We supply police and mountain-rescue teams who search from the air in daylight. They need a battery-powered six-rotor surveillance drone with a stabilised camera, which one person can carry to the site.

1. We expect to sell 60 a year. Aim for €4,500 in parts and labour, without battery.
2. Take-off mass: at most 4 kg, including 0.4 kg of extra equipment at the camera's mounting.
3. Hover for 33 minutes on one charge with that equipment.
4. Full thrust of at least twice the loaded weight, for gusts.
5. It must pack, battery fitted, into a case measuring 850 × 350 × 320 mm inside, and be made ready without tools or loose parts.
6. It must take our 22.2 V, 14 Ah packs: 66 mm wide, 188 to 193 mm long, 50 to 54 mm high, 1.25 kg, with a 90 A anti-spark plug.
7. It must use our camera module: 16 mm square, 7 mm deep, 14 mm lens, 1.5 W. The camera must turn 140 degrees to either side, stay level through 40 degrees of roll either way, and look from the horizon to straight down.
8. Camera and battery stay at least 60 mm above the ground. A landing may push one skid sideways with 60 N.
9. It works outdoors in showers and dew.
10. A short circuit in the camera must not cost us the control link. Anyone handling the propellers needs a stop that does not rely on software.
11. Our raised star badge, 70 to 100 mm long, goes on the roof. The craft rests on it when turned over for service.
12. Ours is a small machine shop that assembles by hand and buys in the rest. It cannot cut carbon sheet, and can pay for moulds only for small parts.

The designer's answer:

**What hovering for 33 minutes asks**

The pack holds 22.2 × 14 = 311 Wh. Using 85 % of it over 33 minutes allows 480 W. I estimate 3.2 kg empty and 3.6 kg loaded, or 5.9 N a rotor in hover.

With 330 mm propellers the ideal hover power is about 190 W. At 40 % overall efficiency that becomes 475 W. Propellers of 250 mm would need about 630 W and give 25 minutes, so I take 330 mm. Six motors on a 680 mm circle stand 340 mm apart, which leaves 10 mm between neighbouring discs.

**Getting a 680 mm circle into the case**

A rigid frame is more than 589 mm wide, against 350 mm in the case. Folding all six arms would work, but the case is long enough for two arms to stay put. I fix the two side arms and swing the other four through 60 degrees until they lie beside them. That saves two hinges and gives the landing legs firm roots.

Folded, neighbouring motors are only 46 mm apart, while a blade holder is 54 mm long. On one level the propellers would strike each other unless all were lined up. So rotors alternate above and below their arms, with the blades about 57 mm apart in height. Each blade swings 93 degrees, and an O-ring gives it friction. With both blades of each pair pointing inwards, the folded craft measures about 750 × 280 × 273 mm.

**A centre frame that is also the power board**

Two plates stand 18 mm apart on 24 turned posts. The lower one is 2 mm FR4 and doubles as the distribution board, so the cost aim buys one piece instead of a plate, a board and a loom. The upper one would suit carbon, which the shop cannot cut; it is 1.9 mm 7075 aluminium, laser-cut, and also spreads the radio's 5 W.

I plan on 14 N of full thrust a rotor. At a folding arm it acts 294 mm from the pivot. The root socket bears on the plates over 31 mm, so it pushes the upper plate with 14 × 299.5 / 31 = 135 N. The plates carry the lift, and the latch only has to stop the arm swinging.

**Arms that click**

A lock pin can be lost or forgotten, so an acetal latch springs over two ridges on the socket and draws it against a stop. I estimate release at 5.3 N m, or 18 N at the motor; the motor's peak torque is 0.28 N m. A lighter clip holds the folded tube. The fit depends on hundredths, so the nylon sockets are milled, with critical faces held to 0.04 mm.

The arms are bought 14 × 12 mm carbon tubes. Bending at the root is 14 × 255 / 124 = 29 MPa. Milled slit collars hold the fixed pair. A 2 mm dowel at each end of every arm keeps its motor upright.

**Rotors**

A bought stator and magnet ring sit on our own turned base, bell and shaft, with two 684 bearings. At 380 rpm/V and 12 A the motor gives about 0.30 N m, against 0.28 at full thrust and about 0.12 in hover; its continuous rating is 0.18. Full speed, 7,200 rpm, uses 19 of the 22.2 V, so full thrust fades as the pack empties.

A blade of about 7 g, centred 75 mm out, pulls with 300 N at that speed, or 21 MPa on its 4 mm bush. Blades must match in pairs, and there are 720 a year. They justify two small moulds, in glass-filled nylon.

**Pods, shell and badge**

At 360 a year, motor mounts and collar caps are printed in nylon powder without tooling. The 179 mm wide shell would need a large mould, so it is vacuum-formed ASA in two halves. The star is milled aluminium. Its two screws run into standoffs under the roof, which take the weight when the craft is turned over.

**Landing gear and balance**

The legs splay 20 degrees and stand in aluminium blocks under the fixed arms. A 60 N side push acts 160 mm below the leg's shoulder: 9.6 N m, or 57 MPa in the 12 mm spigot.

The battery's middle sits 31 mm behind the centre to offset the camera. The extra equipment moves the balance point forward by 0.4 × (118 + 7) / 3.6 = 14 mm, so I place the empty craft's about 7 mm behind the middle. A foam pad takes up the packs' variation in length.

**The camera's three axes**

Hollow-shaft motors drive all three axes directly; each is rated at 4 mN m and peaks at 10.

- Pitch turns a 40 g head about 1 mm out of balance: 0.4 mN m.
- Roll carries the pitch motor on one side, 7.5 g at 17 mm: 1.3 mN m.
- Yaw carries about 15 g centred 27 mm behind its axis: 1.4 mN m with the craft tilted 20 degrees.

The rest is left for acceleration. A 683 bearing supports the head opposite its pitch motor. The camera's 1.5 W leaves through an aluminium post into an aluminium housing.

**Wires and the stop**

Each arm's two supply wires and signal lead end in one 15 A plug. In the folding arms they pass the pivot on the side that the arm folds to. Six 12 A motors and the electronics draw 73 A at most through the 90 A inlet.

The radio and the gimbal have separate fused converters. A latching button under the belly shuts down the gate supply of all six motor bridges without software. It is meant for rotors at rest.

One broken stop wire would leave its motor live, so the button is also to block the throttle pulses on the lower plate, with one logic chip to a motor. This is not in the model yet. The flight controller sends these pulses all the time, and in each pod they are to charge a capacitor that keeps the gate supply on. Without them 1 µF runs down through 220 kΩ from 2.7 to 0.9 V in 0.22 × ln 3 = 0.24 s, and the motor is dead. In flight a broken stop wire stops nothing; a broken throttle wire ends its motor's commands in any case.

The gimbal's leads run through 3 mm shafts, so their plugs are small enough to be threaded endways. End stops protect them from twisting.

**Building and servicing it**

Motors, pods and arms are built on the bench. Leg blocks, posts and clips go onto the lower plate, then the arms drop on and the upper plate closes the frame. Lower shell, legs, rails, gimbal and cradle follow, then the flight controller, satellite receiver, hood and balanced propellers.

Arm plugs lift out through the upper plate's middle opening once hood, deck and the flight controller's tray are off. Each propeller comes off as one unit by two screws. The gimbal unplugs at its back, but replacing one of its motors means threading leads again.

Each craft comes with a bench stand for work from below: a plywood board with a pocket 5 mm deep for the star, and six pegs on a 300 mm circle, one under each open arm. The star carries the weight. The arms then lie 66 mm above the board and the pegs are 65 mm high, so the craft can tilt only 1 mm before a peg steadies it. Between two pegs the support reaches 150 × cos 30° = 130 mm from the middle, so pressing on the camera, 118 mm out, does not tip it. The propellers start 175 mm out and clear the pegs.

**Check against the brief**

The model does not yet have the fastening for the extra equipment of point 2, the latch switches that point 5 requires, or the throttle blocking for point 10. Nor does it show the bench stand of point 11, which is made apart from the craft.

1. Volume and cost: the processes suit 60 a year. Cost is not shown, and has to be summed from quotes and hours before release; the power-board plate, formed shell and printed pods serve it.
2. Mass: met by estimate, 3.6 kg loaded. The bracket has only 1.6 mm holes free, so a fastening for the extra equipment must be added.
3. Endurance: to be tested. It is 33 minutes at 480 W, but 29 if efficiency is nearer 35 %; then mass or propellers must change.
4. Thrust: to be tested. 6 × 14 = 84 N is 2.4 times the loaded weight, with a charged pack. Twice the weight takes 17.4 V before losses; whether a used pack holds that has to be worked out.
5. Case and set-up: the size is met, at 750 × 280 × 273 mm, and no tools are needed. Safe set-up is not met. An arm pushed almost home is not latched, and only the click tells the user, so it could swing in flight. Before release each latch must still get a switch, tested dry and wet, that keeps all motors from starting until its arm is home. Its place and switching point have to be worked out: an arm caught on the latch's barbs stands only about 0.4 mm short there.
6. Battery: length and width are met, with 197 mm between the stops and 70 mm between the sides. Height is to be tested: the way in, between the cradle's heel and the rail hangers, is 54.8 mm high, which leaves a 54 mm pack only 0.8 mm. If it jams, the heel must be lowered.
7. Camera: met, with 160 degrees of yaw and 45 of roll either way, and pitch to straight down with the craft level. The skids enter some sideways views, and the battery those to the rear; the buyer has yet to say if that will do.
8. Ground: clearance is met, with about 70 mm under the camera at full roll and 100 mm under the cradle. The side load is to be tested by dropping: the spigot's stress is low, but a push at a skid's end also twists the printed clamp round the leg, with 60 × 0.117 = 7 N m. Only friction resists this: the grip must be calculated, and a cross pin added if it falls short.
9. Weather: to be tested. Boards are to be varnished and pods drain, but motors and gimbal are unsealed.
10. Control link and stop: the stop works in hardware while all its wires are whole, but is not met if one breaks, since that motor stays live. The throttle blocking, which would cut it off in 0.24 s, must be added before release. The link has its own supply, but a short at the camera is to be tested.
11. Badge: its length is met, at about 87 mm, for some 52 g. Resting on it stays open: the bench stand must be drawn and tried, and the buyer asked whether a stand is acceptable. The star is only about 45 mm wide, so without the stand the craft needs a steadying hand, and a wider one would put metal over the satellite receiver.
12. Shop: met. Carbon comes only as tube, bought cut and drilled, and only small parts are moulded.

design.py (build123d, millimetres) builds the pieces and their assembly, and ends with product, the parts list, where each made piece names the folder of its shop programs. Its other words: bodies: what moves as one, the first standing still; joins: how the copies of a body hold; joints: a tree, each at 0 in the pose drawn; stops: copies that meet at the end of a range; followers: pushed along until they touch; cables: drawn only; order: each copy with the way it comes from, and how far; show: about six seconds of the product at work; limbs: a latch, tab or flap that bends as part of its piece; yearly: how many are made in a year; spec: the ratings, loads, sizes and flows of such a product; drives: what moves each axis; tools: tool points with their payload; balances: it walks, flies, swims or balances; tolerances: datums, sizes and fits that matter, by piece. Part 1 of 4:

FILE: design.py
"""Six-rotor surveillance drone with folding arms and a three-axis camera gimbal."""

import math
from functools import cache

from build123d import *


# Layout. Heights that end in _Z are measured from the plane of the arms.
MOTOR_R, ARM_HEIGHT = 340, 195
ARM_ANGLES = (0, 60, 120, 180, 240, 300)
UPRIGHT, INVERTED = (0, 2, 4), (1, 3, 5)
FIXED, FOLDING = (0, 3), (1, 2, 4, 5)
BLACK_PODS, ORANGE_PODS = (0, 1, 2, 3), (4, 5)
ROTOR_ANGLES = (88, 155, 23, 97, 147, 41)
TUBE_D, ROD_D, TUBE_WALL = 14, 8, 1
M16_CLEAR, M2_CLEAR, M25_CLEAR = 1.8, 2.3, 2.7
M2_INSERT, M25_INSERT, TAPPING_PILOT, M25_WASHER_T, LEAD_IN = 3, 3.5, 1.8, 0.5, 0.4
CLOCK_PIN_D, CLOCK_PIN_L, CLOCK_PIN_SUNK = 2, 6, 8.8  # a dowel at each end of an arm's tube keeps the rotor's axis upright
NYLON_PIN_HOLE, METAL_PIN_HOLE = 1.97, 1.99

# Centre frame
PLATE_T, UPPER_T, PLATE_GAP, PLATE_FLAT, PLATE_CORNER = 2, 1.9, 18, 84, 92
PLATE_TOP_Z, PLATE_UNDER_Z = PLATE_GAP / 2 + UPPER_T, -PLATE_GAP / 2 - PLATE_T
PIVOT_R, FOLD_ANGLE, PIVOT_D, POST_D, POST_TAP = 46, 60, 5, 4.97, 7.5
SOCKET_FROM, SOCKET_TO, SOCKET_SEAT, SOCKET_FLAT, SOCKET_THROAT, SOCKET_PIN_X = 7, 25.5, 8, 11, 8, 13
SOCKET_PLAY, WAVE_ROOM = 0.1, 0.6  # under the upper plate: at the socket's milled body, and at its lug for a wave spring
LUG_R, THROAT_TO, SNOUT_FILLET = 5, 8.5, 1.25
SNOUT_TO, SNOUT_D, SNOUT_PAD, RIDGE, CATCH_ANGLE, RAMP_ANGLE = 39, 16.2, 8, (-2.2, 8.75), 65, 30  # the socket's snout carries a ridge above and below for the latch
CLIP_REACH, CLIP_W, SIDE_POST = (33, 56), 12, (22, 13)
LATCH_LIFT, LATCH_PRELOAD, LATCH_JAW, LATCH_ROOT, LATCH_SLOT, LATCH_POSTS, LATCH_TAIL = 0.9, 0.2, (8.3, 11.3), 13, 3.3, (22.3, 28.6), 32
STOP_GRIP = 0.04  # the latch is drawn free: its stop and its barbs share the interference that lifts each jaw by the preload
CLIP_MOUTH, CLIP_GRIP, CLIP_JAW, CLIP_ROOT, CLIP_SLOT, CLIP_POSTS, CLIP_TAIL = 13.1, 0.04, (6.6, 9.5), 10.5, 2.5, (16.2, 22.5), 26
JAW_TIP, JAW_SHOULDER, JAW_ROOM = -5.6, (2.5, 0.8), (0.4, 1)
CLAMP_X, CLAMP_BOLT, CLAMP_W, CLAMP_T, CLAMP_SLIT, CLAMP_BORE, SPLIT = (48, 79), 10, 27, 6, 2, 14.05, 0.5
CLAMP_BAND_R, CLAMP_EAR, CLAMP_SHOULDER, CLAMP_FILLET = 8.6, 5, (-3.5, -2), 1.25  # band and ear stay clear of the upper plate
STUD_L, STUD_TOP_Z = 32, 16.7
LEAD_SLEEVE_AT, LEAD_SLEEVE = 26, (7, 12.5, 6)
FIXED_TUBE_FROM = 44
LOWER_OPENING, UPPER_OPENING, CABLE_WINDOW, CABLE_WINDOW_Y, FINGER_WINDOW = 14, 32, (14, 10), 77, (24, 18)
SWEEP_WINDOW, WINDOW_CORNER = [(52, 37), (67, 37), (67, 48), (57, 54), (52, 54)], 2
ARM_PORT_R, ARM_PORT, ARM_PORT_LANES, ARM_PLUG_H = 27, (5.6, 15, 8), (4.7, -0.3, -4.9), 6.5  # Amass XT30 (2+2): plus, minus, and the two signal pins
INLET_AT, INLET_PITCH, BUTTON_AT, BUTTON_BODY, BUTTON_CAP = (62, 24), 11, (-58, 23), (8, 10.5, 9), (6, 16)
PLATE_PORT_Y, SUPPLY_PORT_Y, SUPPLY_PORT_X, GNSS_PORT_Y, PORT_RISE = 54, -38, 5.5, 5, 2.2  # JST GH sockets
SUPPLY_WINDOW_TO = -43

# Shell: (distance of the flats, height) from the rim up
HOOD_TIERS = [(89.5, -10), (88, 13.5), (63, 38), (56, 64.4)]
ROOF_Z = HOOD_TIERS[-1][1]
SHELL_WALL, SHELL_EDGE, PANEL_DEPTH, PANEL_BORDER, PANEL_RIB, PANEL_LEAN = 1.5, 2, 0.6, 4.5, 2.8, 0.42
PANEL_ARCH = (18, 13)
PANEL_RIBS = [((7, 17), (9, 32)), ((15, 14), (28, 32)), ((19, 6), (47, 17))]
ROOF_LAND = 24
ROOF_GAIN = (0.03, 0.06)  # the formed roof thins least and gains this inside and outside
STAR_Z = ROOF_Z + ROOF_GAIN[1]
NOTCH_TOP_Z, NOTCH_FROM, NOTCH_SIDE, NOTCH_FIXED, NOTCH_REACH, HOOD_HOLE = 8, 8.5, 31.5, 8.5, (82.5, 93.5), 3
PAN_Z, PAN_H, PAN_FLAT = -17, 6.8, 88.5
PAN_CABLE_AT, PAN_CABLE_D, PAN_CABLE_BORE = (0, -CABLE_WINDOW_Y - 0.5), 17, 14
STAR_H, STAR_LUG_H, STAR_LUG, STAR_SCREW = 13.5, 2.5, (21, -8.5), (17.5, -4.8)
STAR_HALF = [(5.3, -17), (15.4, -43), (19.6, -42.5), (9.3, -15.5), (17, -12.5), (17, -10.3), (9, -6.5), (14, 0.5), (22.5, 0.5), (22, 8), (16, 15.5), (8.8, 19.5), (19.8, 43), (15.8, 44.5), (5, 22)]
STAR_INSIDE_R, STAR_OUTSIDE_R, STAR_POCKET = 2.3, 1, (32, 11, 11)

# Avionics
DAMPER_AT, DAMPER_H, DAMPER_HOLE, DAMPER_GRIP = (31, 21), 7, 3.6, 2
SOFT_DAMPER = (10, 0.8)  # diameter and wall: 0.5 N/mm each, so that tray, weight and board (46 g) swing at 34 Hz, well under the rotors' 81 to 120
WEIGHT_BODY, WEIGHT_HEAD = (22, 7), (25, 2)
TRAY_BOSS_H, FC_SIZE, FC_PATTERN, BOARD_T = 3, 52, 30.5, 1.6
FC_Z = PLATE_TOP_Z + DAMPER_H + DAMPER_GRIP + TRAY_BOSS_H
DECK_POST, DECK_POST_H, HOOD_POST_H = (42, 25), 30, 20
DECK_Z = PLATE_TOP_Z + DECK_POST_H
GNSS_X, GNSS_SIZE, RADIO_Y, RADIO_SIZE, RADIO_PATTERN, RADIO_TAP = 38, (28, 28, 9), -57, (38, 26, 11), (25.5, 18), 4.5

# Pod: x along the arm from the motor's axis, z towards the motor
POD_HALF = [(-35.5, 9), (-35.5, 13.2), (-30, 14.4), (-23, 17), (7, 17), (18, 18), (27, 16), (33.5, 8.7)]
FRAME_BOTTOM, FRAME_TOP, FRAME_BACK, FRAME_WALL = -4, 3, -27.8, 3
MOTOR_PLATE_T, PLATE_SLOT = 1.52, (4, 9, 1.5)
MOTOR_SEAT = FRAME_TOP + MOTOR_PLATE_T
NOSE_FROM, NOSE_TOP, NOSE_RIDGE = 23, 8.5, [(23, 11.5), (24.7, 11.2), (29, 6.8)]
COLLAR_FROM, COLLAR_SIZE, COLLAR_FLAT, COLLAR_RING, TUBE_END = -58, 18, 8.4, 1.5, -30
COLLAR_SCREWS, COLLAR_SIDE, BOSS_R, COLLAR_PIN_X = (-53.5, -32.5), 11.2, 2.9, -34
COLLAR_RIB, COLLAR_SCALLOP_D, COLLAR_BOSS_H = [(8.5, 4.2), (11, 2.6)], 6.4, 5.5  # a rib runs along each side of the split
NOSE_SCREW, PLATE_SCREW = (17.5, 14.3), (-19, 13.6)
COVER_BOTTOM, COVER_WALL, COVER_BACK, COVER_EDGE, COVER_RIB_D = -14.5, 1.5, -27, 1, 8
COVER_SEAM_X, COVER_SEAM = 20.5, (0.6, 0.3)
DRAIN = (7, 2.4)  # through the back wall, level with the floor
ESC_HALF, ESC_SCREW_Y = [(-23.5, 10), (-20.5, 13), (12.5, 13), (15, 10.3), (26, 10.3)], 10.2
ESC_SUPPLY_AT, ESC_PHASE_X, ESC_PHASE_PITCH = (-20, 4), 16, 6.6

# Motor: z from the face that it is screwed down by
MOTOR_D, MOTOR_PCD, WINDOW_R, WINDOW_SIZE, WINDOWS = 37.5, 19, 15.2, (8.6, 3.2), 8
SPOKE_HOLE_R, SPOKE_HOLE_D = 12, 2.2
BASE_PROFILE = [(13, 0), (MOTOR_D / 2, 2.8), (MOTOR_D / 2, 3.8), (7, 3.8), (7, 5.5), (5.98, 5.5), (5.98, 12.6), (5.6, 13)]
BEARING_D, BEARING_W, BEARING_AT, SHAFT_D, BASE_WEB_D = 9, 4, (1.5, 9), 4, 7.6  # 684 bearings
BEARING_PLAY, BOND = 0.02, 0.1  # gaps for retaining compound and for glue
SHAFT_SHORT, SEAT_FLOAT = 0.5, 0.2  # the shaft ends inside the lower bearing, whose outer ring is bonded where the clamped stack puts it
STATOR_D, STATOR_BORE, STATOR_FROM, STATOR_L, SLOTS, POLES = 32.6, 12, 5.5, 7, 18, 24
RING_FROM, RING_TO, RING_BORE, MAGNET_BORE = 4.2, 13, 35.9, 33.2
BELL_UNDER, BELL_TOP, SHAFT_TOP, COLLAR_D = 14.2, 17.5, 25, 5.4
BELL_OUTSIDE = [(17.92, 12.2), (17.92, RING_TO), (MOTOR_D / 2, RING_TO), (MOTOR_D / 2, 14), (13.5, BELL_TOP)]
BELL_INSIDE = [(17.1, 12.2), (17.1, 13.2), (15.6, BELL_UNDER)]

# Propeller, 13 x 4.5 inch
PROP_D, PROP_PITCH, PROP_SCREW_X, BLADE_PIVOT, BLADE_SWING = 330, 114, 6, 21.5, 93
HOLDER_W, HOLDER_T, HOLDER_LUG, HOLDER_SINK, BAR_W, BAR_T, HEAD_ROOM = 11, 3.5, (12, 15.2), 0.5, 8.6, 1.9, 4.8
ROOT_W, ROOT_T, ROOT_L, WASHER_T, BUSH_D, BUSH_BORE, BUSH_SEAT = 12, 4, 17.5, 0.8, 4, 2.6, 4.1
CORD, CORD_ROOM, CORD_RECESS, GATE_X = 1.5, 1.2, (7.6, 0.5), -5.8  # an O-ring, squeezed by a fifth, gives each blade its friction
BUSH_H = WASHER_T + ROOT_T - CORD_RECESS[1] + CORD_ROOM
BUSH_L = BUSH_H + HOLDER_SINK
# The aerofoil: (part of the chord from the tail, part of the thickness above and below the chord line); the mould parts on a small land at tail and nose
BLADE_TAIL, BLADE_NOSE = 0.8, 0.3  # a thinner tail would not fill
BLADE_BACK = [(0, 0), (0.25, 0.44), (0.5, 0.76), (0.7, 0.88), (0.88, 0.66), (0.97, 0.2), (1, 0)]
BLADE_FACE = [(0, 0), (0.25, 0.02), (0.5, 0.06), (0.7, 0.12), (0.88, 0.12), (0.97, 0.03), (1, 0)]
# Along the blade from its pivot: (place, trailing edge, leading edge, thickness)
BLADE_ROWS = [(6, -4.4, 4.4, 1.8), (10, -6.2, 7.2, 2.5), (14, -8.8, 9.9, 2.8), (19, -13.6, 10.6, 2.9), (24, -17.4, 10.5, 2.9), (30, -18.3, 10.3, 2.8), (37, -17.6, 10, 2.7), (46, -16.6, 9.6, 2.6),
              (58, -15.2, 9, 2.4), (74, -13.3, 8.3, 2.2), (94, -11, 7.3, 1.9), (118, -8.2, 6.2, 1.6), (PROP_D / 2 - BLADE_PIVOT, -5.2, 5, 1.3)]
BLADE_TWIST_FROM, BLADE_TWIST_TO, BLADE_DROP, BLADE_STATIONS = 5, 16, 0.8, 26

# Landing gear: z along the leg from the skid's axis
SKID_X, SKID_L, PAD_R, LEG_SPLAY = 129, 234, 8, 20
PAD_PROFILE = [(6, 0), (6, 2), (7.5, 3.5), (PAD_R, 5.3), (PAD_R, 6.7), (7.5, 8.5), (6.3, 9.5), (6.3, 12), (7.5, 13), (7.5, 17), (6, 19.3), (3, 20)]
PAD_DEPTH, PAD_BORE = 17, 7.8
TEE_D, TEE_H, TEE_COLLAR, TEE_SLEEVE, TEE_SEAT = 17.6, 28, (20, 6), (12.4, 34), 4
TEE_BOLTS, TEE_BEAD = [(-10.4, 25), (10.4, 25), (0, 7)], (13.8, 2.5)
LEG_FROM, LEG_L, CUP_D, CUP_FROM, CUP_TO = 10, 150, 17, 137, 162  # socket
SPIGOT_TO, SPIGOT_BORE, SPIGOT_PLAY, SPIGOT_ROOM, CROSS_BOLTS, CROSS_TAP = 179, 12, 0.03, 0.5, (167, 174.5), 7.5
BLOCK_T, BLOCK_X, HEAD_X, HEAD_W, HEAD_H, HEAD_R = 4.5, (44, 83), (60, 82), 16, 22.5, 1.5
BLOCK_SCREW = (57, -CLAMP_BOLT)  # holds the block to the lower plate while the arms go on

# Rails and battery
RAIL_X, RAIL_Z, RAIL_L, HANGER_Y, HANGER_W, HANGER_SCREW_X, GROMMET_SEAT = 25, -25, 175, 62, 7, 11, 11
CRADLE_W, CRADLE_T, CRADLE_Z, CRADLE_Y, CRADLE_LIP, CRADLE_POST_W, CRADLE_TOP_Z, CRADLE_BEND = 70, 1.52, -95, (-72.5, 128), 14, 18, -20, 1.6
CRADLE_HEEL, GROMMET_LIP = 7.5, 1  # a pack up to 54 high is lifted over the heel, and its straps hold it down behind it
BATTERY_PAD = (60, 10, 10)  # foam on the front stop presses a pack of 188 to 193 against the heel
CRADLE_BAR, CRADLE_BAR_SCREW_X, CRADLE_BAR_BORE, BAR_SINK = (10, 12), 16, 8.2, (5.2, 2.8)
CRADLE_BAR_Y = [side * (HANGER_Y - HANGER_W / 2 - GROMMET_LIP - CRADLE_BAR[0] / 2) for side in (-1, 1)]  # against the grommets, so that the rails can't shift
CRADLE_WINDOWS, CRADLE_WINDOW, CRADLE_HOLE = (-45, 5, 51, 100), (44, 22), 3
BATTERY, STRAP_Y, STRAP_W, STRAP_SLOT = (66, 190, 50), (-20, 76), 15, (16, 6)

# Camera bracket
BRACKET_Y, BRACKET_T, BRACKET_BEND, BRACKET_W, BRACKET_TOP_Z, SHELF_Z, SHELF_L, SHELF_CORNER = -108, 2.66, 2.7, 70, -15, -43.5, 25, (12, 10)
EAR_W, EAR_H, ANTENNA_X, ANTENNA_Z = 9.5, 10, 39.7, -20
SMA_D, SMA_PITCH, SMA_HOLE, SMA_HEAD, SMA_REACH, SMA_NUT = 6.35, 0.706, 6.5, (7.8, 2.4), 7, (8, 1.8)  # RP-SMA bulkhead jack, 1/4-36 UNS
ANTENNA_COUPLING, ANTENNA_ELBOW = (8.5, 2.5, 8.3), 12
SHELF_HOLES, SHELF_HOLE_D, SHELF_SCREW = [(31, 10.5), (27, 7), (20, 14), (18, 21.5), (0, 21.5)], 1.6, (11, 7.5)
SLEEVE_D, SLEEVE_L, SLEEVE_END, SLEEVE_THREAD, M5_CLEAR = 12, 17, 6, 5, 5.5  # inside

# Gimbal: from the point where its three axes cross
GIMBAL_Y, GIMBAL_Z, YAW_RANGE, ROLL_RANGE, PITCH_RANGE = -118, -100, 160, 45, 90
GM_D, GM_L, GM_BASE, GM_BORE, GM_SCREW, GM_HEAD_ROOM, GM_ROOM, GM_FLANGE = 15, 9, 3, 3, 4.5, 3.4, 15.6, 2
BOX_W, BOX_Y, BOX_FLOOR, BOX_TOP, BOX_WALL, LID_T, LID_SCREWS = 35, (-14, 20), 37, 49, 1.4, 1.6, [(-13.5, -10), (-13.5, 16), (13.5, -10)]
GIMBAL_DAMPERS, MOUNT_T, MOUNT_SIZE = [(x, y) for x in (-22, 22) for y in (-7, 9)], 3.5, (54, 25)
MOUNT_UNDER = SHELF_Z - GIMBAL_Z - MOUNT_T
NECK_D, NECK_UNDER, YAW_ARM_W, YAW_ARM_T, ROLL_SEAT = 17.6, 23, 12, 5, 33
HUB_D, HUB_TO, YOKE_H, YOKE_IN, YOKE_OUT, CAP_OUT, YOKE_FRONT = 19, 16.8, 14, 17.5, 21.5, 24.5, 19.4
# Ends of travel, which save the leads: two lugs at 164 degrees of yaw, the yoke's caps on the neck at 48 of roll, the camera's face on the yoke at 121 of pitch
YAW_LUG_W, YAW_LUG_H, YAW_LUG_REACH = 2.6, 2.2, (9.3, 12)
CAP_SCREW, CAP_TAIL, CAP_SLANT = (11.3, 3.7), 14, 35
CAMERA_SIZE, CAMERA_R, CAMERA_Y, FACE_T, CAMERA_ROOM, LENS_D = 27, 7, (-13, 14), 3, (21, 23.6), 14
IDLER_D, IDLER_W, IDLER_PIN, IDLER_X, GROOVE = 7, 3, 3, -18, 3  # 683 bearing
CAMERA_WALL, CAMERA_EDGE, CAMERA_HUB_D, MODULE_SIZE = 2, 3, 18.6, (16, 7)
HEAT_POST_D, HEAT_POST_SUNK, HEAT_PAD_T, HEAT_PAD_GAP = 11, 0.8, 1.5, 1.1
CAMERA_SLEEVE_D = 4  # lines the hole by which the camera's lead enters its housing
# In the base's back wall, the sockets of the two leads from the airframe, as (x, width, height)
GIMBAL_PORTS, GIMBAL_PORT_Z, GIMBAL_PORT_BLOCK, GIMBAL_PORT_DEPTH, GIMBAL_PLUG_GRIP = [(-5.1, 10.2, 5.8), (5.4, 9.6, 4.6)], 46, (20.4, 5.5, 6), 3.5, 5
# Inside, a socket for each lead, as (x, z, width). A plug is 2.2 x 1 in section, and is threaded endways through the 3 mm shafts
LEAD_PORTS = {"camera": (-6.6, 44.4, 6.4), "pitch": (-6.6, 42.4, 4.4), "roll": (6.6, 44.4, 4.4), "yaw": (6.6, 42.4, 4.4)}
LEAD_PORT_Y, LEAD_PLUG, LEAD_PLUG_DEPTH = -7, (2.2, 1), 1.4

BASE = (Align.CENTER, Align.CENTER, Align.MIN)
CUT = Mode.SUBTRACT
SIDES = (1, -1)


def sin(degrees):
    return math.sin(math.radians(degrees))


def cos(degrees):
    return math.cos(math.radians(degrees))


def tan(degrees):
    return math.tan(math.radians(degrees))


def about_x(half):
    """A closed outline from its half on the +y side."""
    return [(x, -y) for x, y in half] + half[::-1]


def about_y(half):
    """A closed outline from its half on the +x side."""
    return half + [(-x, y) for x, y in half[::-1]]


def pair(x, y):
    return [(x, y), (x, -y)]


def four(x, y):
    return [(x, y), (-x, y), (-x, -y), (x, -y)]


def outline(points, plane=Plane.XY, radius=0):
    """A polygon on a plane, its corners rounded."""
    turn = sum(a[0] * b[1] - a[1] * b[0] for a, b in zip(points, points[1:] + points[:1]))
    with BuildSketch(plane) as sketch:
        Polygon(*(points if turn > 0 else points[::-1]), align=None)
        if radius:
            fillet(sketch.vertices(), radius)
    return sketch.sketch


def inset(points, amount, z=0):
    with BuildSketch(Plane.XY.offset(z)) as sketch:
        add(outline(points))
        offset(amount=-amount, kind=Kind.INTERSECTION)
    return sketch.sketch


def discs(d, points, plane):
    with BuildSketch(plane) as sketch:
        with Locations(*points):
            Circle(d / 2)
    return sketch.sketch


def pins(d, points, start, end, plane=Plane.XY, mode=Mode.ADD):
    """Round bosses square to a plane, between two distances from it."""
    extrude(discs(d, points, plane.offset(start)), amount=end - start, mode=mode)


def holes(d, points, start, end, plane=Plane.XY):
    pins(d, points, start, end, plane, CUT)


def prism(points, start, end, plane=Plane.XY, radius=0, mode=Mode.ADD):
    extrude(outline(points, plane.offset(start), radius), amount=end - start, mode=mode)


def block(x, y, z, radius=0, mode=Mode.ADD):
    """A box between pairs of limits, its upright edges rounded."""
    prism([(x[0], y[0]), (x[1], y[0]), (x[1], y[1]), (x[0], y[1])], *z, radius=radius, mode=mode)


def turned(profile, mode=Mode.ADD):
    """A solid of revolution about z from (radius, height) corners."""
    revolve(outline(list(profile), Plane.XZ), Axis.Z, mode=mode)


def span(size, middle=0):
    return middle - size / 2, middle + size / 2


def round_corners(sketch, inside, outside):
    """Rounds the inside and the outside corners of a flat outline."""
    face = sketch.face()
    sharp = []
    for corner in face.outer_wire().vertices():
        a, b = ((e.position_at(0.02) if (e @ 0 - Vector(corner)).length < 1e-4 else e.position_at(0.98)) - Vector(corner)
                for e in face.edges() if any((Vector(v) - Vector(corner)).length < 1e-4 for v in e.vertices()))
        between = a.normalized() + b.normalized()
        if between.length > 0.1:
            sharp.append((Vector(corner), outside if face.is_inside(Vector(corner) + between.normalized() * 0.05) else inside))
    for radius in (inside, outside):
        spots = [at for at, r in sharp if r == radius]
        if spots and radius:
            face = face.fillet_2d(radius, [v for v in face.vertices() if any((Vector(v) - at).length < 1e-4 for at in spots)])
    return face


def bore(d, start, end, plane, mouths):
    """A hole square to a plane, with a lead-in at each of the mouths."""
    r, first, last = d / 2, LEAD_IN * (start in mouths), LEAD_IN * (end in mouths)
    corners = [(0, start), (r + first, start), (r, start + first), (r, end - last), (r + last, end), (0, end)]
    side = Plane(origin=plane.origin, x_dir=plane.x_dir, z_dir=-plane.y_dir)
    revolve(outline(list(dict.fromkeys(corners)), side), Axis(plane.origin, plane.z_dir), mode=CUT)


ORIGIN = [(0, 0)]
ACROSS_Y = Plane(origin=(0, 0, 0), x_dir=(0, 0, 1), z_dir=(0, 1, 0))  # sketch points are (z, x)

# ---------------------------------------------------------------- where things sit

CENTRE = Pos(0, 0, ARM_HEIGHT)
ARMS = [CENTRE * Rot(0, 0, angle) for angle in ARM_ANGLES]
PODS = [arm * Pos(MOTOR_R, 0, 0) * Rot(0 if k in UPRIGHT else 180, 0, 0) for k, arm in enumerate(ARMS)]
MOTORS = [pod * Pos(0, 0, MOTOR_SEAT) for pod in PODS]
ROTORS = [motor * Rot(0, 0, (ROTOR_ANGLES[k] - ARM_ANGLES[k]) * (1 if k in UPRIGHT else -1)) for k, motor in enumerate(MOTORS)]
HOLDERS = [rotor * Pos(0, 0, BELL_TOP) for rotor in ROTORS]
BLADE_PIVOTS = [[holder * Rot(0, 0, turn) * Pos(BLADE_PIVOT, 0, HOLDER_T) for turn in (0, 180)] for holder in HOLDERS]
FOLD_WAY = {k: -1 if ARM_ANGLES[k] % 180 < 90 else 1 for k in FOLDING}
PIVOTS = {k: ARMS[k] * Pos(PIVOT_R, 0, 0) for k in FOLDING}
SWINGS = {k: PIVOTS[k] * Rot(180 * (FOLD_WAY[k] > 0), 0, 0) for k in FOLDING}  # each arm folds towards -y
OPEN_CLIPS = [SWINGS[k] * Pos(CLIP_REACH[0], 0, 0) for k in FOLDING]
FOLDED_CLIPS = [SWINGS[k] * Rot(0, 0, -FOLD_ANGLE) * Pos(CLIP_REACH[1], 0, 0) * Rot(180, 0, 0) for k in FOLDING]
CLAMPS = [ARMS[k] * Pos(x, 0, 0) * Rot(0, 0, turn) for k in FIXED for x, turn in zip(CLAMP_X, (0, 180))]  # each is slit on its +y side
LEGS = [Rot(0, 0, ARM_ANGLES[k]) * Pos(SKID_X, 0, PAD_R) * Rot(0, -LEG_SPLAY, 0) for k in FIXED]
GIMBAL = CENTRE * Pos(0, GIMBAL_Y, GIMBAL_Z)
# The three gimbal motors, each from its fixed face towards its turning one
GIMBAL_MOTORS = [GIMBAL * Pos(0, 0, BOX_FLOOR) * Rot(180, 0, 0),
                 GIMBAL * Location(Plane(origin=(0, ROLL_SEAT, 0), x_dir=(1, 0, 0), z_dir=(0, -1, 0))),
                 GIMBAL * Location(Plane(origin=(YOKE_OUT, 0, 0), x_dir=(0, 0, 1), z_dir=(-1, 0, 0)))]
GM_ROTOR_TURN = (0, 90, 0)
FLIP = Rot(180, 0, 0)


def spot(place, x=0, y=0, z=0):
    """A point of a place, in the product's frame."""
    return [round(v, 3) for v in (place * Pos(x, y, z)).position]


def way(place, x=0, y=0, z=0):
    """A direction of a place, in the product's frame."""
    return [round(v, 5) for v in ((place * Pos(x, y, z)).position - place.position).normalized()]


# Tapped posts are screwed to the lower plate first; they locate arms, latches and clips, and carry the upper plate
POSTS = [spot(swing, *at)[:2] for at in ((0, 0), SIDE_POST) for swing in SWINGS.values()]
POSTS += [spot(clip, 0, y)[:2] for clips, posts in ((OPEN_CLIPS, LATCH_POSTS), (FOLDED_CLIPS, CLIP_POSTS)) for clip in clips for y in posts]
PINCH_SCREWS, CLAMP_STUDS = ([spot(clamp, 0, side * CLAMP_BOLT)[:2] for clamp in CLAMPS] for side in SIDES)
FRAME_BOLTS = [tuple(at) for at in POSTS + PINCH_SCREWS + CLAMP_STUDS]
BLOCK_SCREWS = [tuple(spot(ARMS[k], *BLOCK_SCREW)[:2]) for k in FIXED]
RADIO_HOLES = four(RADIO_PATTERN[0] / 2, RADIO_PATTERN[1] / 2)
RADIO_SCREWS = [(x, RADIO_Y + y) for x, y in RADIO_HOLES]
HANGER_SCREWS = four(HANGER_SCREW_X, HANGER_Y)
HOOD_SCREWS = [(side * STAR_SCREW[0], STAR_SCREW[1]) for side in SIDES]
COVER_SCREWS = pair(COLLAR_SCREWS[1], COLLAR_SIDE) + pair(*NOSE_SCREW)
MOTOR_SCREWS = four(*[MOTOR_PCD / 2 * sin(45)] * 2)
PROP_SCREWS = [(side * PROP_SCREW_X, 0) for side in SIDES]
GM_SCREWS = [(side * GM_SCREW, 0) for side in SIDES]
CAP_SCREWS = pair(*CAP_SCREW)
FC_SCREWS = four(FC_PATTERN / 2, FC_PATTERN / 2)
SHELF_SCREWS = [(side * SHELF_SCREW[0], BRACKET_Y - SHELF_SCREW[1]) for side in SIDES]

# ---------------------------------------------------------------- shell


def hexagon(flat, z):
    with BuildSketch(Plane.XY.offset(z)) as sketch:
        RegularPolygon(flat, 6, major_radius=False, rotation=30)
    return sketch.sketch


def inner_tiers(tiers, wall, skirt):
    """The tiers of the inside of a shell of that wall; the last tier carries the roof."""
    lines = []
    for (r0, z0), (r1, z1) in zip(tiers, tiers[1:]):
        lean = (r1 - r0) / (z1 - z0)
        lines.append((lean, r0 - lean * z0 - wall * math.hypot(1, lean)))
    heights = [tiers[0][1] - skirt] + [(c1 - c0) / (m0 - m1) for (m0, c0), (m1, c1) in zip(lines, lines[1:])] + [tiers[-1][1] - wall]
    return [(m * z + c, z) for (m, c), z in zip(lines[:1] + lines, heights)]


def tiered(tiers, edge):
    """A hexagonal tower through the tiers, with its outside edges rounded."""
    with BuildPart() as tower:
        loft([hexagon(*tier) for tier in tiers], ruled=True)
        top, bottom = tiers[-1][1], tiers[0][1]
        rising = [e for e in tower.edges() if abs((e @ 0).Z - (e @ 1).Z) > 1]
        level = [e for e in tower.edges() if e not in rising and (e.center().Z > top - 0.1 or len(tiers) > 2 and abs(e.center().Z - tiers[1][1]) < 0.1)]
        fillet(rising + [e for e in level if e.center().Z > bottom], edge)
    return tower.part


def hood_panels(wall):
    """The sunk panels of the sloping tier and of the roof, one sixth of each; their edges lean, so that the hood leaves its form."""
    (low, z0), (high, z1) = HOOD_TIERS[1:3]
    slope = Plane(origin=(low, 0, z0), x_dir=(0, 1, 0), z_dir=(z1 - z0, 0, low - high))
    side = about_y([(low * tan(30), 0), (high * tan(30), math.hypot(low - high, z1 - z0))])
    roof = about_x([(x, x * tan(30) - PANEL_RIB / 2 / cos(30)) for x in (ROOF_LAND, HOOD_TIERS[-1][0] - PANEL_BORDER)])
    arch = lambda grow: Pos(0, PANEL_BORDER) * Ellipse(PANEL_ARCH[0] + grow, PANEL_ARCH[1] + grow)

    def sunk(plane, shape):
        levels = [(0.1, PANEL_LEAN), (-PANEL_DEPTH, -PANEL_LEAN)]
        return loft([plane.offset(z - wall) * shape(grow + wall / 3) for z, grow in levels], ruled=True)

    field = sunk(slope, lambda grow: inset(side, PANEL_BORDER - grow))
    ribs = [sunk(slope, lambda grow: arch(PANEL_RIB - grow))]
    for (x0, y0), (x1, y1) in PANEL_RIBS:
        for s in SIDES:
            along = Pos(s * (x0 + x1) / 2, (y0 + y1) / 2) * Rot(0, 0, math.degrees(math.atan2(y1 - y0, s * (x1 - x0))))
            ribs.append(sunk(slope, lambda grow: along * Rectangle(math.hypot(x1 - x0, y1 - y0) + 2 * PANEL_RIB, PANEL_RIB - 2 * grow)))
    return [*(field - ribs).solids(), *(field & sunk(slope, arch)).solids(), sunk(Plane.XY.offset(ROOF_Z), lambda grow: inset(roof, -grow)).solid()]


@cache
def hood_body(wall=0, skirt=0):
    """The hood as a solid: its outside, or with a wall and a skirt to trim off the form that it is drawn over."""
    panels = hood_panels(wall)
    with BuildPart() as body:
        add(tiered(inner_tiers(HOOD_TIERS, wall, skirt), SHELL_EDGE + SHELL_WALL - wall))
        with PolarLocations(0, 6):
            add(panels, mode=CUT)
    return body.part


def hood_notches():
    """Plans of the notches in the rim: four that the folding arms swing in, and two for the fixed arms."""
    near, far = NOTCH_REACH
    face = [(r * cos(60) - NOTCH_FROM * sin(60), r * sin(60) + NOTCH_FROM * cos(60)) for r in (far, near)]
    swing = [(near, NOTCH_SIDE), (far, NOTCH_SIDE), (far, far * tan(30)), *face, (near, near * tan(30))]
    fixed = about_x([(near, NOTCH_FIXED), (far, NOTCH_FIXED)])
    return [[(sx * x, sy * y) for x, y in swing] for sx, sy in four(1, 1)] + [[(side * x, y) for x, y in fixed] for side in SIDES]


@cache
def make_hood():
    rim, outside, inside = HOOD_TIERS[0][1], hood_body(), hood_body(SHELL_WALL)
    with BuildPart() as hood:
        add(outside)
        add(inside, mode=CUT)
        with BuildSketch(Plane.XY.offset(rim)):
            add([outline(notch) for notch in hood_notches()])
        extrude(amount=NOTCH_TOP_Z - rim, mode=CUT)
        holes(HOOD_HOLE, HOOD_SCREWS, ROOF_Z - 5, ROOF_Z)
    return hood.part


@cache
def pan_body(wall=0, skirt=0):
    """The lower shell as a solid, with z = 0 under its floor."""
    tower = tiered(inner_tiers([(HOOD_TIERS[0][0], -PAN_H), (PAN_FLAT, 0)], wall, skirt), SHELL_EDGE + SHELL_WALL - wall)
    with BuildPart() as body:
        add(mirror(tower, Plane.XY, mode=Mode.PRIVATE))
    return body.part


def pan_openings():
    """Openings in the lower shell's floor: (middle, size), for the leg blocks, the battery plug and the stop button"""
    head = (HEAD_X[1] - HEAD_X[0] + 3, HEAD_W + 4)
    return [((side * sum(HEAD_X) / 2, 0), head) for side in SIDES] + [(INLET_AT, (26, 15)), (BUTTON_AT, (BUTTON_BODY[0] + 3.5, BUTTON_BODY[1] + 3.5))]


PAN_HOLES = [(HANGER_W + 0.6, HANGER_SCREWS), (PAN_CABLE_D, [PAN_CABLE_AT]), (4, ORIGIN)]  # the middle one drains
OPENING_R = 3.5


@cache
def make_lower_shell():
    with BuildPart() as pan:
        add(pan_body())
        add(pan_body(SHELL_WALL), mode=CUT)
        for (x, y), (w, h) in pan_openings():
            block(span(w, x), span(h, y), (0, PAN_H), OPENING_R, CUT)
        for d, points in PAN_HOLES:
            holes(d, points, 0, PAN_H)
    return pan.part


def star_outline(lugs=False):
    """The star from above; at its foot a lug fills the notch on each side."""
    half = STAR_HALF[:5] + [STAR_LUG] + STAR_HALF[8:] if lugs else STAR_HALF
    return round_corners(outline(about_y(half)), STAR_INSIDE_R, STAR_OUTSIDE_R)


def star_pocket():
    """Lightening pocket underneath"""
    with BuildSketch() as sketch:
        with Locations((0, 2.5)):
            SlotOverall(*STAR_POCKET[:2], rotation=90)
    return sketch.sketch


@cache
def make_star():
    with BuildPart() as star:
        extrude(star_outline(), amount=STAR_H, dir=(0, 0, 1))
        extrude(star_outline(lugs=True), amount=STAR_LUG_H, dir=(0, 0, 1))
        extrude(star_pocket(), amount=STAR_POCKET[2], mode=CUT)
        holes(M25_CLEAR, HOOD_SCREWS, 0, STAR_H)
    return star.part

# ---------------------------------------------------------------- centre frame


def jaw_back(jaw, root, shoulder):
    """The back of a jaw, where it comes down between the plates at its root."""
    return [(root + shoulder, jaw[1]), (root + shoulder + jaw[1] - PLATE_GAP / 2, PLATE_GAP / 2)]


LATCH_BACK, CLIP_BACK = jaw_back(LATCH_JAW, LATCH_ROOT, JAW_SHOULDER[0]), jaw_back(CLIP_JAW, CLIP_ROOT, JAW_SHOULDER[1])


@cache
def plate_outline():
    """Both centre plates: a hexagon with its corners cut off, and notches in which the jaws of latches and clips can spring."""
    inner, near, notches = -CLIP_W / 2 - JAW_ROOM[0], JAW_TIP - JAW_ROOM[1], []
    for clips, back in ((OPEN_CLIPS, LATCH_BACK), (FOLDED_CLIPS, CLIP_BACK)):
        far = back[-1][0] + JAW_ROOM[1]
        notches += [outline([tuple(spot(clip, *corner)[:2]) for corner in ((inner, near), (20, near), (20, far), (inner, far))], radius=1) for clip in clips]
    with BuildSketch() as sketch:
        RegularPolygon(PLATE_FLAT, 6, major_radius=False, rotation=30)
        RegularPolygon(PLATE_CORNER, 6, major_radius=False, mode=Mode.INTERSECT, rotation=0)
        add(notches, mode=CUT)
    return sketch.sketch


def plate_windows(opening):
    with BuildSketch() as sketch:
        RegularPolygon(opening, 12, major_radius=False, rotation=15)
        fillet(sketch.vertices(), 2 * WINDOW_CORNER)
        with Locations(*pair(0, CABLE_WINDOW_Y)):
            RectangleRounded(*CABLE_WINDOW, WINDOW_CORNER)
    return sketch.sketch


CLINCH_HOLE, INLET_HOLE, ARM_PIN_HOLE = 4.2, 5.5, 1.8
ARM_PINS = [[tuple(spot(arm, ARM_PORT_R, y)[:2]) for y in ARM_PORT_LANES[:2]] for arm in ARMS]
INLET_PINS = [(INLET_AT[0] + side * INLET_PITCH / 2, INLET_AT[1]) for side in (-1, 1)]  # minus, plus


@cache
def make_distribution_plate():
    with BuildPart() as plate:
        extrude(plate_outline(), amount=PLATE_T)
        extrude(plate_windows(LOWER_OPENING), amount=PLATE_T, mode=CUT)
        holes(M25_CLEAR, FRAME_BOLTS + BLOCK_SCREWS, 0, PLATE_T)
        holes(CLINCH_HOLE, HANGER_SCREWS, 0, PLATE_T)
        holes(ARM_PIN_HOLE, [at for both in ARM_PINS for at in both], 0, PLATE_T)
        holes(INLET_HOLE, INLET_PINS, 0, PLATE_T)
    return plate.part


@cache
def make_upper_plate():
    """Takes the arms' lift, and spreads the radio's heat. The plugs of arms, radio and gimbal lift out through its middle, the harness through the window behind."""
    with BuildPart() as plate:
        extrude(plate_outline(), amount=UPPER_T)
        extrude(plate_windows(UPPER_OPENING), amount=UPPER_T, mode=CUT)
        block(span(FINGER_WINDOW[0]), span(FINGER_WINDOW[1], PLATE_PORT_Y), (0, UPPER_T), 2 * WINDOW_CORNER, CUT)
        block(span(FINGER_WINDOW[0]), (SUPPLY_WINDOW_TO, 0), (0, UPPER_T), 2 * WINDOW_CORNER, CUT)
        for sx, sy in four(1, 1):
            prism([(sx * x, sy * y) for x, y in SWEEP_WINDOW], 0, UPPER_T, radius=WINDOW_CORNER, mode=CUT)
        holes(M25_CLEAR + 0.1, FRAME_BOLTS + four(*DECK_POST), 0, UPPER_T)
        holes(DAMPER_HOLE, four(*DAMPER_AT), 0, UPPER_T)
        holes(M2_CLEAR, RADIO_SCREWS, 0, UPPER_T)
    return plate.part


@cache
def make_edge_grommet():
    """Lines a cable window of the upper plate."""
    wall, lip = 0.6, 1.2
    grown = lambda by: [span(size + 2 * by) for size in CABLE_WINDOW]
    with BuildPart() as edging:
        block(*grown(0), (0, UPPER_T), WINDOW_CORNER)
        for z in ((-wall, 0), (UPPER_T, UPPER_T + wall)):
            block(*grown(lip), z, WINDOW_CORNER + lip)
        block(*grown(-wall), (-wall, UPPER_T + wall), WINDOW_CORNER - wall, CUT)
    return edging.part


def clamp_outline():
    """A collar, seen along the tube. Its solid side stands between the plates; on the other a thin band ends in an ear, which a screw of its own draws down."""
    side, top, (shoulder, neck) = CLAMP_W / 2, PLATE_GAP / 2, CLAMP_SHOULDER
    with BuildSketch() as sketch:
        add(outline([(-side, -top), (side, -top), (side, CLAMP_EAR), (0, CLAMP_EAR), (0, CLAMP_BAND_R), (neck, CLAMP_BAND_R), (shoulder, top), (-side, top)]))
        Circle(CLAMP_BAND_R)
    return round_corners(sketch.sketch, CLAMP_FILLET, 0)


@cache
def make_arm_clamp():
    with BuildPart() as clamp:
        extrude(clamp_outline(), amount=CLAMP_T, dir=(0, 0, 1))
        block((0, CLAMP_W), span(CLAMP_SLIT), (0, CLAMP_T), mode=CUT)
        holes(M25_CLEAR, pair(CLAMP_T / 2, CLAMP_BOLT), *span(PLATE_GAP), ACROSS_Y)
        bore(CLAMP_BORE, 0, CLAMP_T, Plane.XY, (0, CLAMP_T))
        holes(METAL_PIN_HOLE, [(CLAMP_T / 2, 0)], -PLATE_GAP / 2, 0, ACROSS_Y)
    return clamp.part


def octagon(width, height, flat):
    return about_y([(flat / 2, -height / 2), (width / 2, -flat / 2), (width / 2, flat / 2), (flat / 2, height / 2)])


SOCKET_TOP, LUG_FACE = PLATE_GAP / 2 - SOCKET_PLAY, PLATE_GAP / 2 - WAVE_ROOM


def socket_section():
    """The socket's body, seen along the arm."""
    with BuildSketch() as sketch:
        add(outline(octagon(COLLAR_SIZE, PLATE_GAP, SOCKET_FLAT)))
        with Locations((0, SOCKET_TOP)):
            Rectangle(COLLAR_SIZE, 1, align=(Align.CENTER, Align.MIN), mode=CUT)
    return sketch.sketch


def snout_section():
    """The snout, with the pad that meets the latch's stop and the two ridges that its barbs press on."""
    (ridge_y, ridge_z), foot = RIDGE, 2
    with BuildSketch() as sketch:
        Circle(SNOUT_D / 2)
        Rectangle(SNOUT_D / 2, SNOUT_PAD, align=(Align.MIN, Align.CENTER))
        add(outline(about_x([(ridge_y - foot / tan(CATCH_ANGLE), ridge_z - foot), RIDGE, (ridge_y + foot / tan(RAMP_ANGLE), ridge_z - foot)])))
    return round_corners(sketch.sketch, SNOUT_FILLET, 0)


@cache
def make_root_socket():
    """Milled, so that sole, top, pad and ridges hold 0.04; bonded to the tube. Its body bears on the plates, so that the latch carries no lift; a wave washer nips its lugs.
    The arm folds towards -y."""
    under, tail = -PLATE_GAP / 2, -SOCKET_FLAT / 2
    with BuildPart() as socket:
        block((tail, SOCKET_TO), span(SOCKET_FLAT), (under, LUG_FACE), LUG_R)
        extrude(Plane.YZ.offset(SOCKET_FROM) * socket_section(), amount=SOCKET_TO - SOCKET_FROM, dir=(1, 0, 0))
        extrude(Plane.YZ.offset(SOCKET_TO) * snout_section(), amount=SNOUT_TO - SOCKET_TO, dir=(1, 0, 0))
        bore(TUBE_D + 2 * BOND, SOCKET_SEAT, SNOUT_TO, Plane.YZ, [SNOUT_TO])
        block((tail, THROAT_TO), span(COLLAR_SIZE), span(SOCKET_THROAT), mode=CUT)
        bore(PIVOT_D, under, LUG_FACE, Plane.XY, [under])
        holes(NYLON_PIN_HOLE, [(SOCKET_PIN_X, 0)], under, 0)
    return socket.part


@cache
def make_mirrored_root_socket():
    with BuildPart() as socket:
        add(mirror(make_root_socket(), Plane.XZ, mode=Mode.PRIVATE))
    return socket.part


@cache
def make_frame_post():
    with BuildPart() as post:
        Cylinder(POST_D / 2, PLATE_GAP, align=BASE)
        chamfer(post.edges().filter_by(GeomType.CIRCLE), 0.3)
        holes(2.05, ORIGIN, 0, PLATE_GAP)
        holes(2.5, ORIGIN, 0, POST_TAP)
        holes(2.5, ORIGIN, PLATE_GAP - POST_TAP, PLATE_GAP)
    return post.part


def jaw_slots(jaw, root, width):
    """The two slots that free the jaws from the stop between them."""
    with BuildSketch() as sketch:
        with Locations(*pair(root / 2, jaw[0] - width / 2)):
            SlotCenterToCenter(root, width)
    return sketch.sketch


BARB_Y, BARB_LAND, BARB_RELIEF, RELIEF_TO = RIDGE[1] - LATCH_LIFT, 0.3, 1.65, 1
BARB_X = RIDGE[0] - (LATCH_LIFT - LATCH_PRELOAD) / tan(CATCH_ANGLE) - STOP_GRIP


def latch_outline():
    """The flight latch, seen along the arm. Its barbs spring over the socket's ridges, stay lifted by the preload, and draw it against the stop;
    it lets go at 5.3 N m, 18 N at the motor, at a strain of 1.4 %."""
    stop, land, relief = SNOUT_D / 2 - STOP_GRIP, BARB_X - BARB_LAND, BARB_Y + BARB_RELIEF
    lip, crown = BARB_Y + (land - JAW_TIP) * tan(RAMP_ANGLE), relief + LATCH_JAW[1] - LATCH_JAW[0]
    with BuildSketch() as sketch:
        add(outline(about_x([(JAW_TIP, lip + 1.2), (land, crown), (RELIEF_TO, crown), (stop, LATCH_JAW[1]), *LATCH_BACK, (LATCH_TAIL, PLATE_GAP / 2)])))
        add(outline(about_x([(JAW_TIP, lip), (land, BARB_Y), (BARB_X, BARB_Y), (BARB_X + BARB_RELIEF / tan(CATCH_ANGLE), relief), (RELIEF_TO, relief), (stop, LATCH_JAW[0])])), mode=CUT)
        add(jaw_slots(LATCH_JAW, LATCH_ROOT, LATCH_SLOT), mode=CUT)
        fillet(sketch.vertices().filter_by(lambda v: BARB_X < v.X < 0 and abs(v.Y) < LATCH_JAW[1]), 1.2)
    return sketch.sketch


def clip_outline():
    """The clip that keeps a folded arm in, seen along the tube; it lets go at 0.7 N m, twice what the arm's own weight gives."""
    seat, mouth = TUBE_D / 2 - CLIP_GRIP, CLIP_MOUTH / 2
    catch = -math.sqrt(seat ** 2 - mouth ** 2)
    with BuildSketch() as sketch:
        add(outline(about_x([(JAW_TIP, CLIP_JAW[1]), *CLIP_BACK, (CLIP_TAIL, PLATE_GAP / 2)])))
        add(outline(about_x([(JAW_TIP, mouth + (catch - BARB_LAND - JAW_TIP) * tan(RAMP_ANGLE)), (catch - BARB_LAND, mouth), (catch, mouth)])), mode=CUT)
        Circle(seat, mode=CUT)
        add(jaw_slots(CLIP_JAW, CLIP_ROOT, CLIP_SLOT), mode=CUT)
    return sketch.sketch


def sprung_fork(profile, posts):
    with BuildPart() as fork:
        extrude(profile, amount=CLIP_W, dir=(0, 0, 1))
        holes(PIVOT_D + 0.1, [(CLIP_W / 2, x) for x in posts], *span(PLATE_GAP), ACROSS_Y)
    return fork.part


@cache
def make_arm_latch():
    return sprung_fork(latch_outline(), LATCH_POSTS)


@cache
def make_arm_clip():
    return sprung_fork(clip_outline(), CLIP_POSTS)


def tube(d, length, dowels=()):
    """Roll-wrapped carbon tube, bought cut to length, and cross-drilled in one plane for its dowels."""
    with BuildPart() as stock:
        with BuildSketch():
            Circle(d / 2)
            Circle(d / 2 - TUBE_WALL, mode=CUT)
        extrude(amount=length)
        if dowels:
            holes(CLOCK_PIN_D, [(0, z) for z in dowels], -d, d, Plane.YZ)
    return stock.part


FIXED_TUBE_L = MOTOR_R + TUBE_END - FIXED_TUBE_FROM
FOLDING_TUBE_L = MOTOR_R + TUBE_END - PIVOT_R - SOCKET_SEAT


@cache
def make_fixed_arm_tube():
    return tube(TUBE_D, FIXED_TUBE_L, (CLAMP_X[0] - FIXED_TUBE_FROM, FIXED_TUBE_L + COLLAR_PIN_X - TUBE_END))

@cache
def make_folding_arm_tube():
    return tube(TUBE_D, FOLDING_TUBE_L, (SOCKET_PIN_X - SOCKET_SEAT, FOLDING_TUBE_L + COLLAR_PIN_X - TUBE_END))

# ---------------------------------------------------------------- pods


@cache
def collar():
    """The whole tube collar, before it is split and bored."""
    with BuildPart() as part:
        prism(octagon(COLLAR_SIZE, COLLAR_SIZE, COLLAR_FLAT), COLLAR_FROM + COLLAR_RING, FRAME_BACK, Plane.YZ)
        pins(COLLAR_SIZE + 1.6, ORIGIN, COLLAR_FROM, COLLAR_FROM + COLLAR_RING, Plane.YZ)
        prism(about_y([(y, -z) for y, z in COLLAR_RIB] + COLLAR_RIB[::-1]), *COLLAR_SCREWS, Plane.YZ)
        for z in ((MOTOR_SEAT, COLLAR_SIZE), (-COLLAR_SIZE, -COLLAR_BOSS_H)):
            holes(COLLAR_SCALLOP_D, pair(COLLAR_SCREWS[0], COLLAR_SIDE), *z)
    return part.part


def collar_bosses(x, bottom, top):
    with BuildSketch(Plane.XY.offset(bottom)) as sketch:
        with Locations((x, 0)):
            SlotCenterToCenter(2 * COLLAR_SIDE, 2 * BOSS_R, rotation=90)
    extrude(sketch.sketch, amount=top - bottom)


def collar_bore():
    holes(TUBE_D, ORIGIN, COLLAR_FROM, TUBE_END, Plane.YZ)


@cache
def make_motor_mount():
    pod = about_x(POD_HALF)
    with BuildPart() as frame:
        prism(pod, FRAME_BOTTOM, MOTOR_SEAT)
        nose = [(NOSE_FROM, POD_HALF[-2][1] + (POD_HALF[-2][0] - NOSE_FROM) * (POD_HALF[-3][1] - POD_HALF[-2][1]) / (POD_HALF[-2][0] - POD_HALF[-3][0])), *POD_HALF[-2:]]
        loft([outline(about_x(nose), Plane.XY.offset(MOTOR_SEAT)), outline(about_x(NOSE_RIDGE), Plane.XY.offset(NOSE_TOP))], ruled=True)
        block((-40, NOSE_FROM), span(40), (FRAME_TOP, NOSE_TOP), mode=CUT)
        prism(about_x([(FRAME_BACK + FRAME_WALL, 9), (-22, 14), (14, 14), (25, 13), (30, 7)]), FRAME_BOTTOM, FRAME_TOP, mode=CUT)
        pins(2 * BOSS_R, pair(*NOSE_SCREW) + pair(*PLATE_SCREW), FRAME_BOTTOM, FRAME_TOP)
        for side in SIDES:
            block(span(5), span(8, side * (ESC_SCREW_Y + 1.5)), (FRAME_BOTTOM, FRAME_TOP), 2)
    with BuildPart() as mount:
        add(frame.part)
        add(collar())
        collar_bosses(COLLAR_SCREWS[0], -COLLAR_BOSS_H, 0)
        block((COLLAR_FROM, FRAME_BACK), span(40), (0, 20), mode=CUT)
        collar_bore()
        block((TUBE_END, FRAME_BACK + FRAME_WALL + 1), span(9), (-2.8, FRAME_TOP), mode=CUT)
        holes(M2_CLEAR, COVER_SCREWS + pair(*PLATE_SCREW), -COLLAR_BOSS_H, FRAME_TOP)
        holes(TAPPING_PILOT, pair(COLLAR_SCREWS[0], COLLAR_SIDE), -COLLAR_BOSS_H, 0)
        holes(M2_INSERT, pair(*PLATE_SCREW), FRAME_TOP - 4, FRAME_TOP)
        holes(TAPPING_PILOT, pair(0, ESC_SCREW_Y), FRAME_BOTTOM, FRAME_TOP)
        holes(NYLON_PIN_HOLE, [(COLLAR_PIN_X, 0)], -COLLAR_SIZE / 2, 0)
    return mount.part


@cache
def make_collar_cap():
    end, top = FRAME_BACK - 0.3, COLLAR_SIZE / 2
    with BuildPart() as cap:
        add(collar())
        for x in COLLAR_SCREWS:
            collar_bosses(x, 0, MOTOR_SEAT)
        block((COLLAR_FROM, 0), span(40), (-20, SPLIT), mode=CUT)
        prism([(end, 0), (end, top - 2.4), (end - 3, top), (end - 3, top + 2), (0, top + 2), (0, 0)], *span(40), Plane.XZ, mode=CUT)
        collar_bore()
        block((TUBE_END, end), span(9), (0, FRAME_TOP), mode=CUT)
        holes(M2_CLEAR, [at for x in COLLAR_SCREWS for at in pair(x, COLLAR_SIDE)], 0, MOTOR_SEAT)
    return cap.part


@cache
def make_pod_cover():
    pod, floor = about_x(POD_HALF), COVER_BOTTOM + COVER_WALL
    ear_x, ear_y = POD_HALF[0][0], COLLAR_SIZE / 2 + 0.2
    bay = about_x([(ear_x - 1, ear_y), (COVER_BACK - 3.5, ear_y), (COVER_BACK - 0.8, 5), (COVER_BACK, 2)])
    with BuildPart() as cover:
        loft([inset(pod, COVER_EDGE, COVER_BOTTOM), outline(pod, Plane.XY.offset(COVER_BOTTOM + COVER_EDGE))], ruled=True)
        prism(pod, COVER_BOTTOM + COVER_EDGE, FRAME_BOTTOM)
        pins(COVER_RIB_D, pair(*NOSE_SCREW), COVER_BOTTOM + COVER_EDGE, FRAME_BOTTOM)
        prism(about_x([(COVER_BACK + COVER_WALL, 13.8), (-22.5, 15.4), (7, 15.4), (18, 16.4), (26.2, 14.5), (31.9, 8)]), floor, FRAME_BOTTOM, mode=CUT)
        pins(2 * BOSS_R, pair(*NOSE_SCREW), floor, FRAME_BOTTOM)
        prism([(x, y - 0.9 * math.copysign(abs(y) > 6, y)) for x, y in bay], COVER_BOTTOM, FRAME_BOTTOM, mode=CUT)
        prism(octagon(2 * ear_y, 2 * ear_y, COLLAR_FLAT + 0.3), ear_x - 1, FRAME_BACK + 0.3, Plane.YZ, mode=CUT)
        block((COVER_BACK - 2, COVER_BACK + COVER_WALL + 1), span(DRAIN[0]), (floor, floor + DRAIN[1]), mode=CUT)
        block(span(COVER_SEAM[0], COVER_SEAM_X), span(2 * NOSE_SCREW[1] - BOSS_R), (COVER_BOTTOM, COVER_BOTTOM + COVER_SEAM[1]), mode=CUT)
        holes(M2_CLEAR, COVER_SCREWS, COVER_BOTTOM, FRAME_BOTTOM)
        holes(M2_INSERT, COVER_SCREWS, COVER_BOTTOM, COVER_BOTTOM + 5)
    return cover.part


MOTOR_PLATE_HOLES = [(M2_CLEAR, pair(*NOSE_SCREW) + pair(*PLATE_SCREW)), (M25_CLEAR, MOTOR_SCREWS)]


def motor_plate_outline():
    return round_corners(outline(about_x([(FRAME_BACK + 0.3, 13.5), (-23, 16.7), (7, 16.7), (18, 17.6), (NOSE_FROM - 0.3, 16.7)])), 20, 1)


def motor_plate_slots():
    """The shaft's screw turns in the middle; the phase wires pass the outer slot, cooling air the inner one."""
    with BuildSketch() as sketch:
        Circle(3.5)
        with Locations((WINDOW_R, 0), (-WINDOW_R, 0)):
            RectangleRounded(*PLATE_SLOT)
    return sketch.sketch


@cache
def make_motor_plate():
    with BuildPart() as plate:
        extrude(motor_plate_outline(), amount=MOTOR_PLATE_T)
        extrude(motor_plate_slots(), amount=MOTOR_PLATE_T, mode=CUT)
        for d, points in MOTOR_PLATE_HOLES:
            holes(d, points, 0, MOTOR_PLATE_T)
    return plate.part


@cache
def make_phase_sleeve():
    """Squeezed into the motor plate's outer slot, round the three phase wires"""
    (width, length, corner), wall, height = PLATE_SLOT, 1, (-1, MOTOR_PLATE_T)
    with BuildPart() as sleeve:
        block(span(width + BOND), span(length + BOND), height, corner)
        block(span(width - 2 * wall), span(length - 2 * wall), height, corner - wall, CUT)
    return sleeve.part


ESC_HOLE, FC_HOLE = 2.4, 2.4


@cache
def make_speed_controller():
    with BuildPart() as board:
        prism(about_x(ESC_HALF), 0, BOARD_T)
        holes(ESC_HOLE, pair(0, ESC_SCREW_Y), 0, BOARD_T)
    return board.part

# ---------------------------------------------------------------- motors


def motor_windows():
    with BuildSketch() as sketch:
        with PolarLocations(WINDOW_R, WINDOWS):
            SlotOverall(*WINDOW_SIZE, rotation=90)
    return sketch.sketch


@cache
def make_motor_base():
    seat, web, top = (BEARING_D + BEARING_PLAY) / 2, BASE_WEB_D / 2, BASE_PROFILE[-1][1]
    low, high = BEARING_AT[0] + BEARING_W + SEAT_FLOAT, BEARING_AT[1]
    with BuildPart() as base:
        turned(BASE_PROFILE + [(seat + 0.3, top), (seat, top - 0.3), (seat, high), (web, high), (web, low), (seat, low), (seat, 0.3), (seat + 0.3, 0)])
        extrude(motor_windows(), amount=top, mode=CUT)
        holes(2.5, MOTOR_SCREWS, 0, BASE_PROFILE[2][1])
    return base.part


SPOKE_HOLES = [(SPOKE_HOLE_R * cos(angle), SPOKE_HOLE_R * sin(angle)) for angle in [(k + 0.5) * 360 / WINDOWS for k in range(WINDOWS)]]


@cache
def make_motor_bell():
    bore = SHAFT_D / 2
    with BuildPart() as bell:
        turned(BELL_OUTSIDE + [(bore, BELL_TOP), (bore, BELL_UNDER)] + BELL_INSIDE[::-1])
        extrude(motor_windows(), amount=BELL_TOP, mode=CUT)
        holes(SPOKE_HOLE_D, SPOKE_HOLES, BELL_UNDER, BELL_TOP)
        holes(2.5, PROP_SCREWS, BELL_UNDER, BELL_TOP)
    return bell.part


JOURNAL_D, PRESS_D, PILOT_D, SHAFT_TAP = SHAFT_D - 0.01, SHAFT_D + 0.03, SHAFT_D - 0.05, (5.5, 7.5)
SHAFT_END, SHAFT_COLLAR = BEARING_AT[0] + SHAFT_SHORT, (BEARING_AT[1] + BEARING_W, BELL_UNDER)


@cache
def make_motor_shaft():
    end = SHAFT_END
    with BuildPart() as shaft:
        turned([(0, end), (JOURNAL_D / 2 - 0.3, end), (JOURNAL_D / 2, end + 0.3), (JOURNAL_D / 2, SHAFT_COLLAR[0]), (COLLAR_D / 2, SHAFT_COLLAR[0]), (COLLAR_D / 2, BELL_UNDER), (PRESS_D / 2, BELL_UNDER),
                (PRESS_D / 2, BELL_TOP - 0.3), (PILOT_D / 2, BELL_TOP), (PILOT_D / 2, SHAFT_TOP - 0.3), (PILOT_D / 2 - 0.3, SHAFT_TOP), (0, SHAFT_TOP)])
        holes(2, ORIGIN, end, end + SHAFT_TAP[0])
        holes(1.6, ORIGIN, end, end + SHAFT_TAP[1])
    return shaft.part


SPACER_L, SPACER_BORE = BEARING_AT[1] - BEARING_AT[0] - BEARING_W, 4.1


@cache
def make_bearing_spacer():
    """The shaft's screw clamps it between the two inner rings"""
    with BuildPart() as spacer:
        pins(COLLAR_D, ORIGIN, 0, SPACER_L)
        holes(SPACER_BORE, ORIGIN, 0, SPACER_L)
    return spacer.part


SHAFT_WASHER_T, SHAFT_WASHER_BORE = 1, 2.1
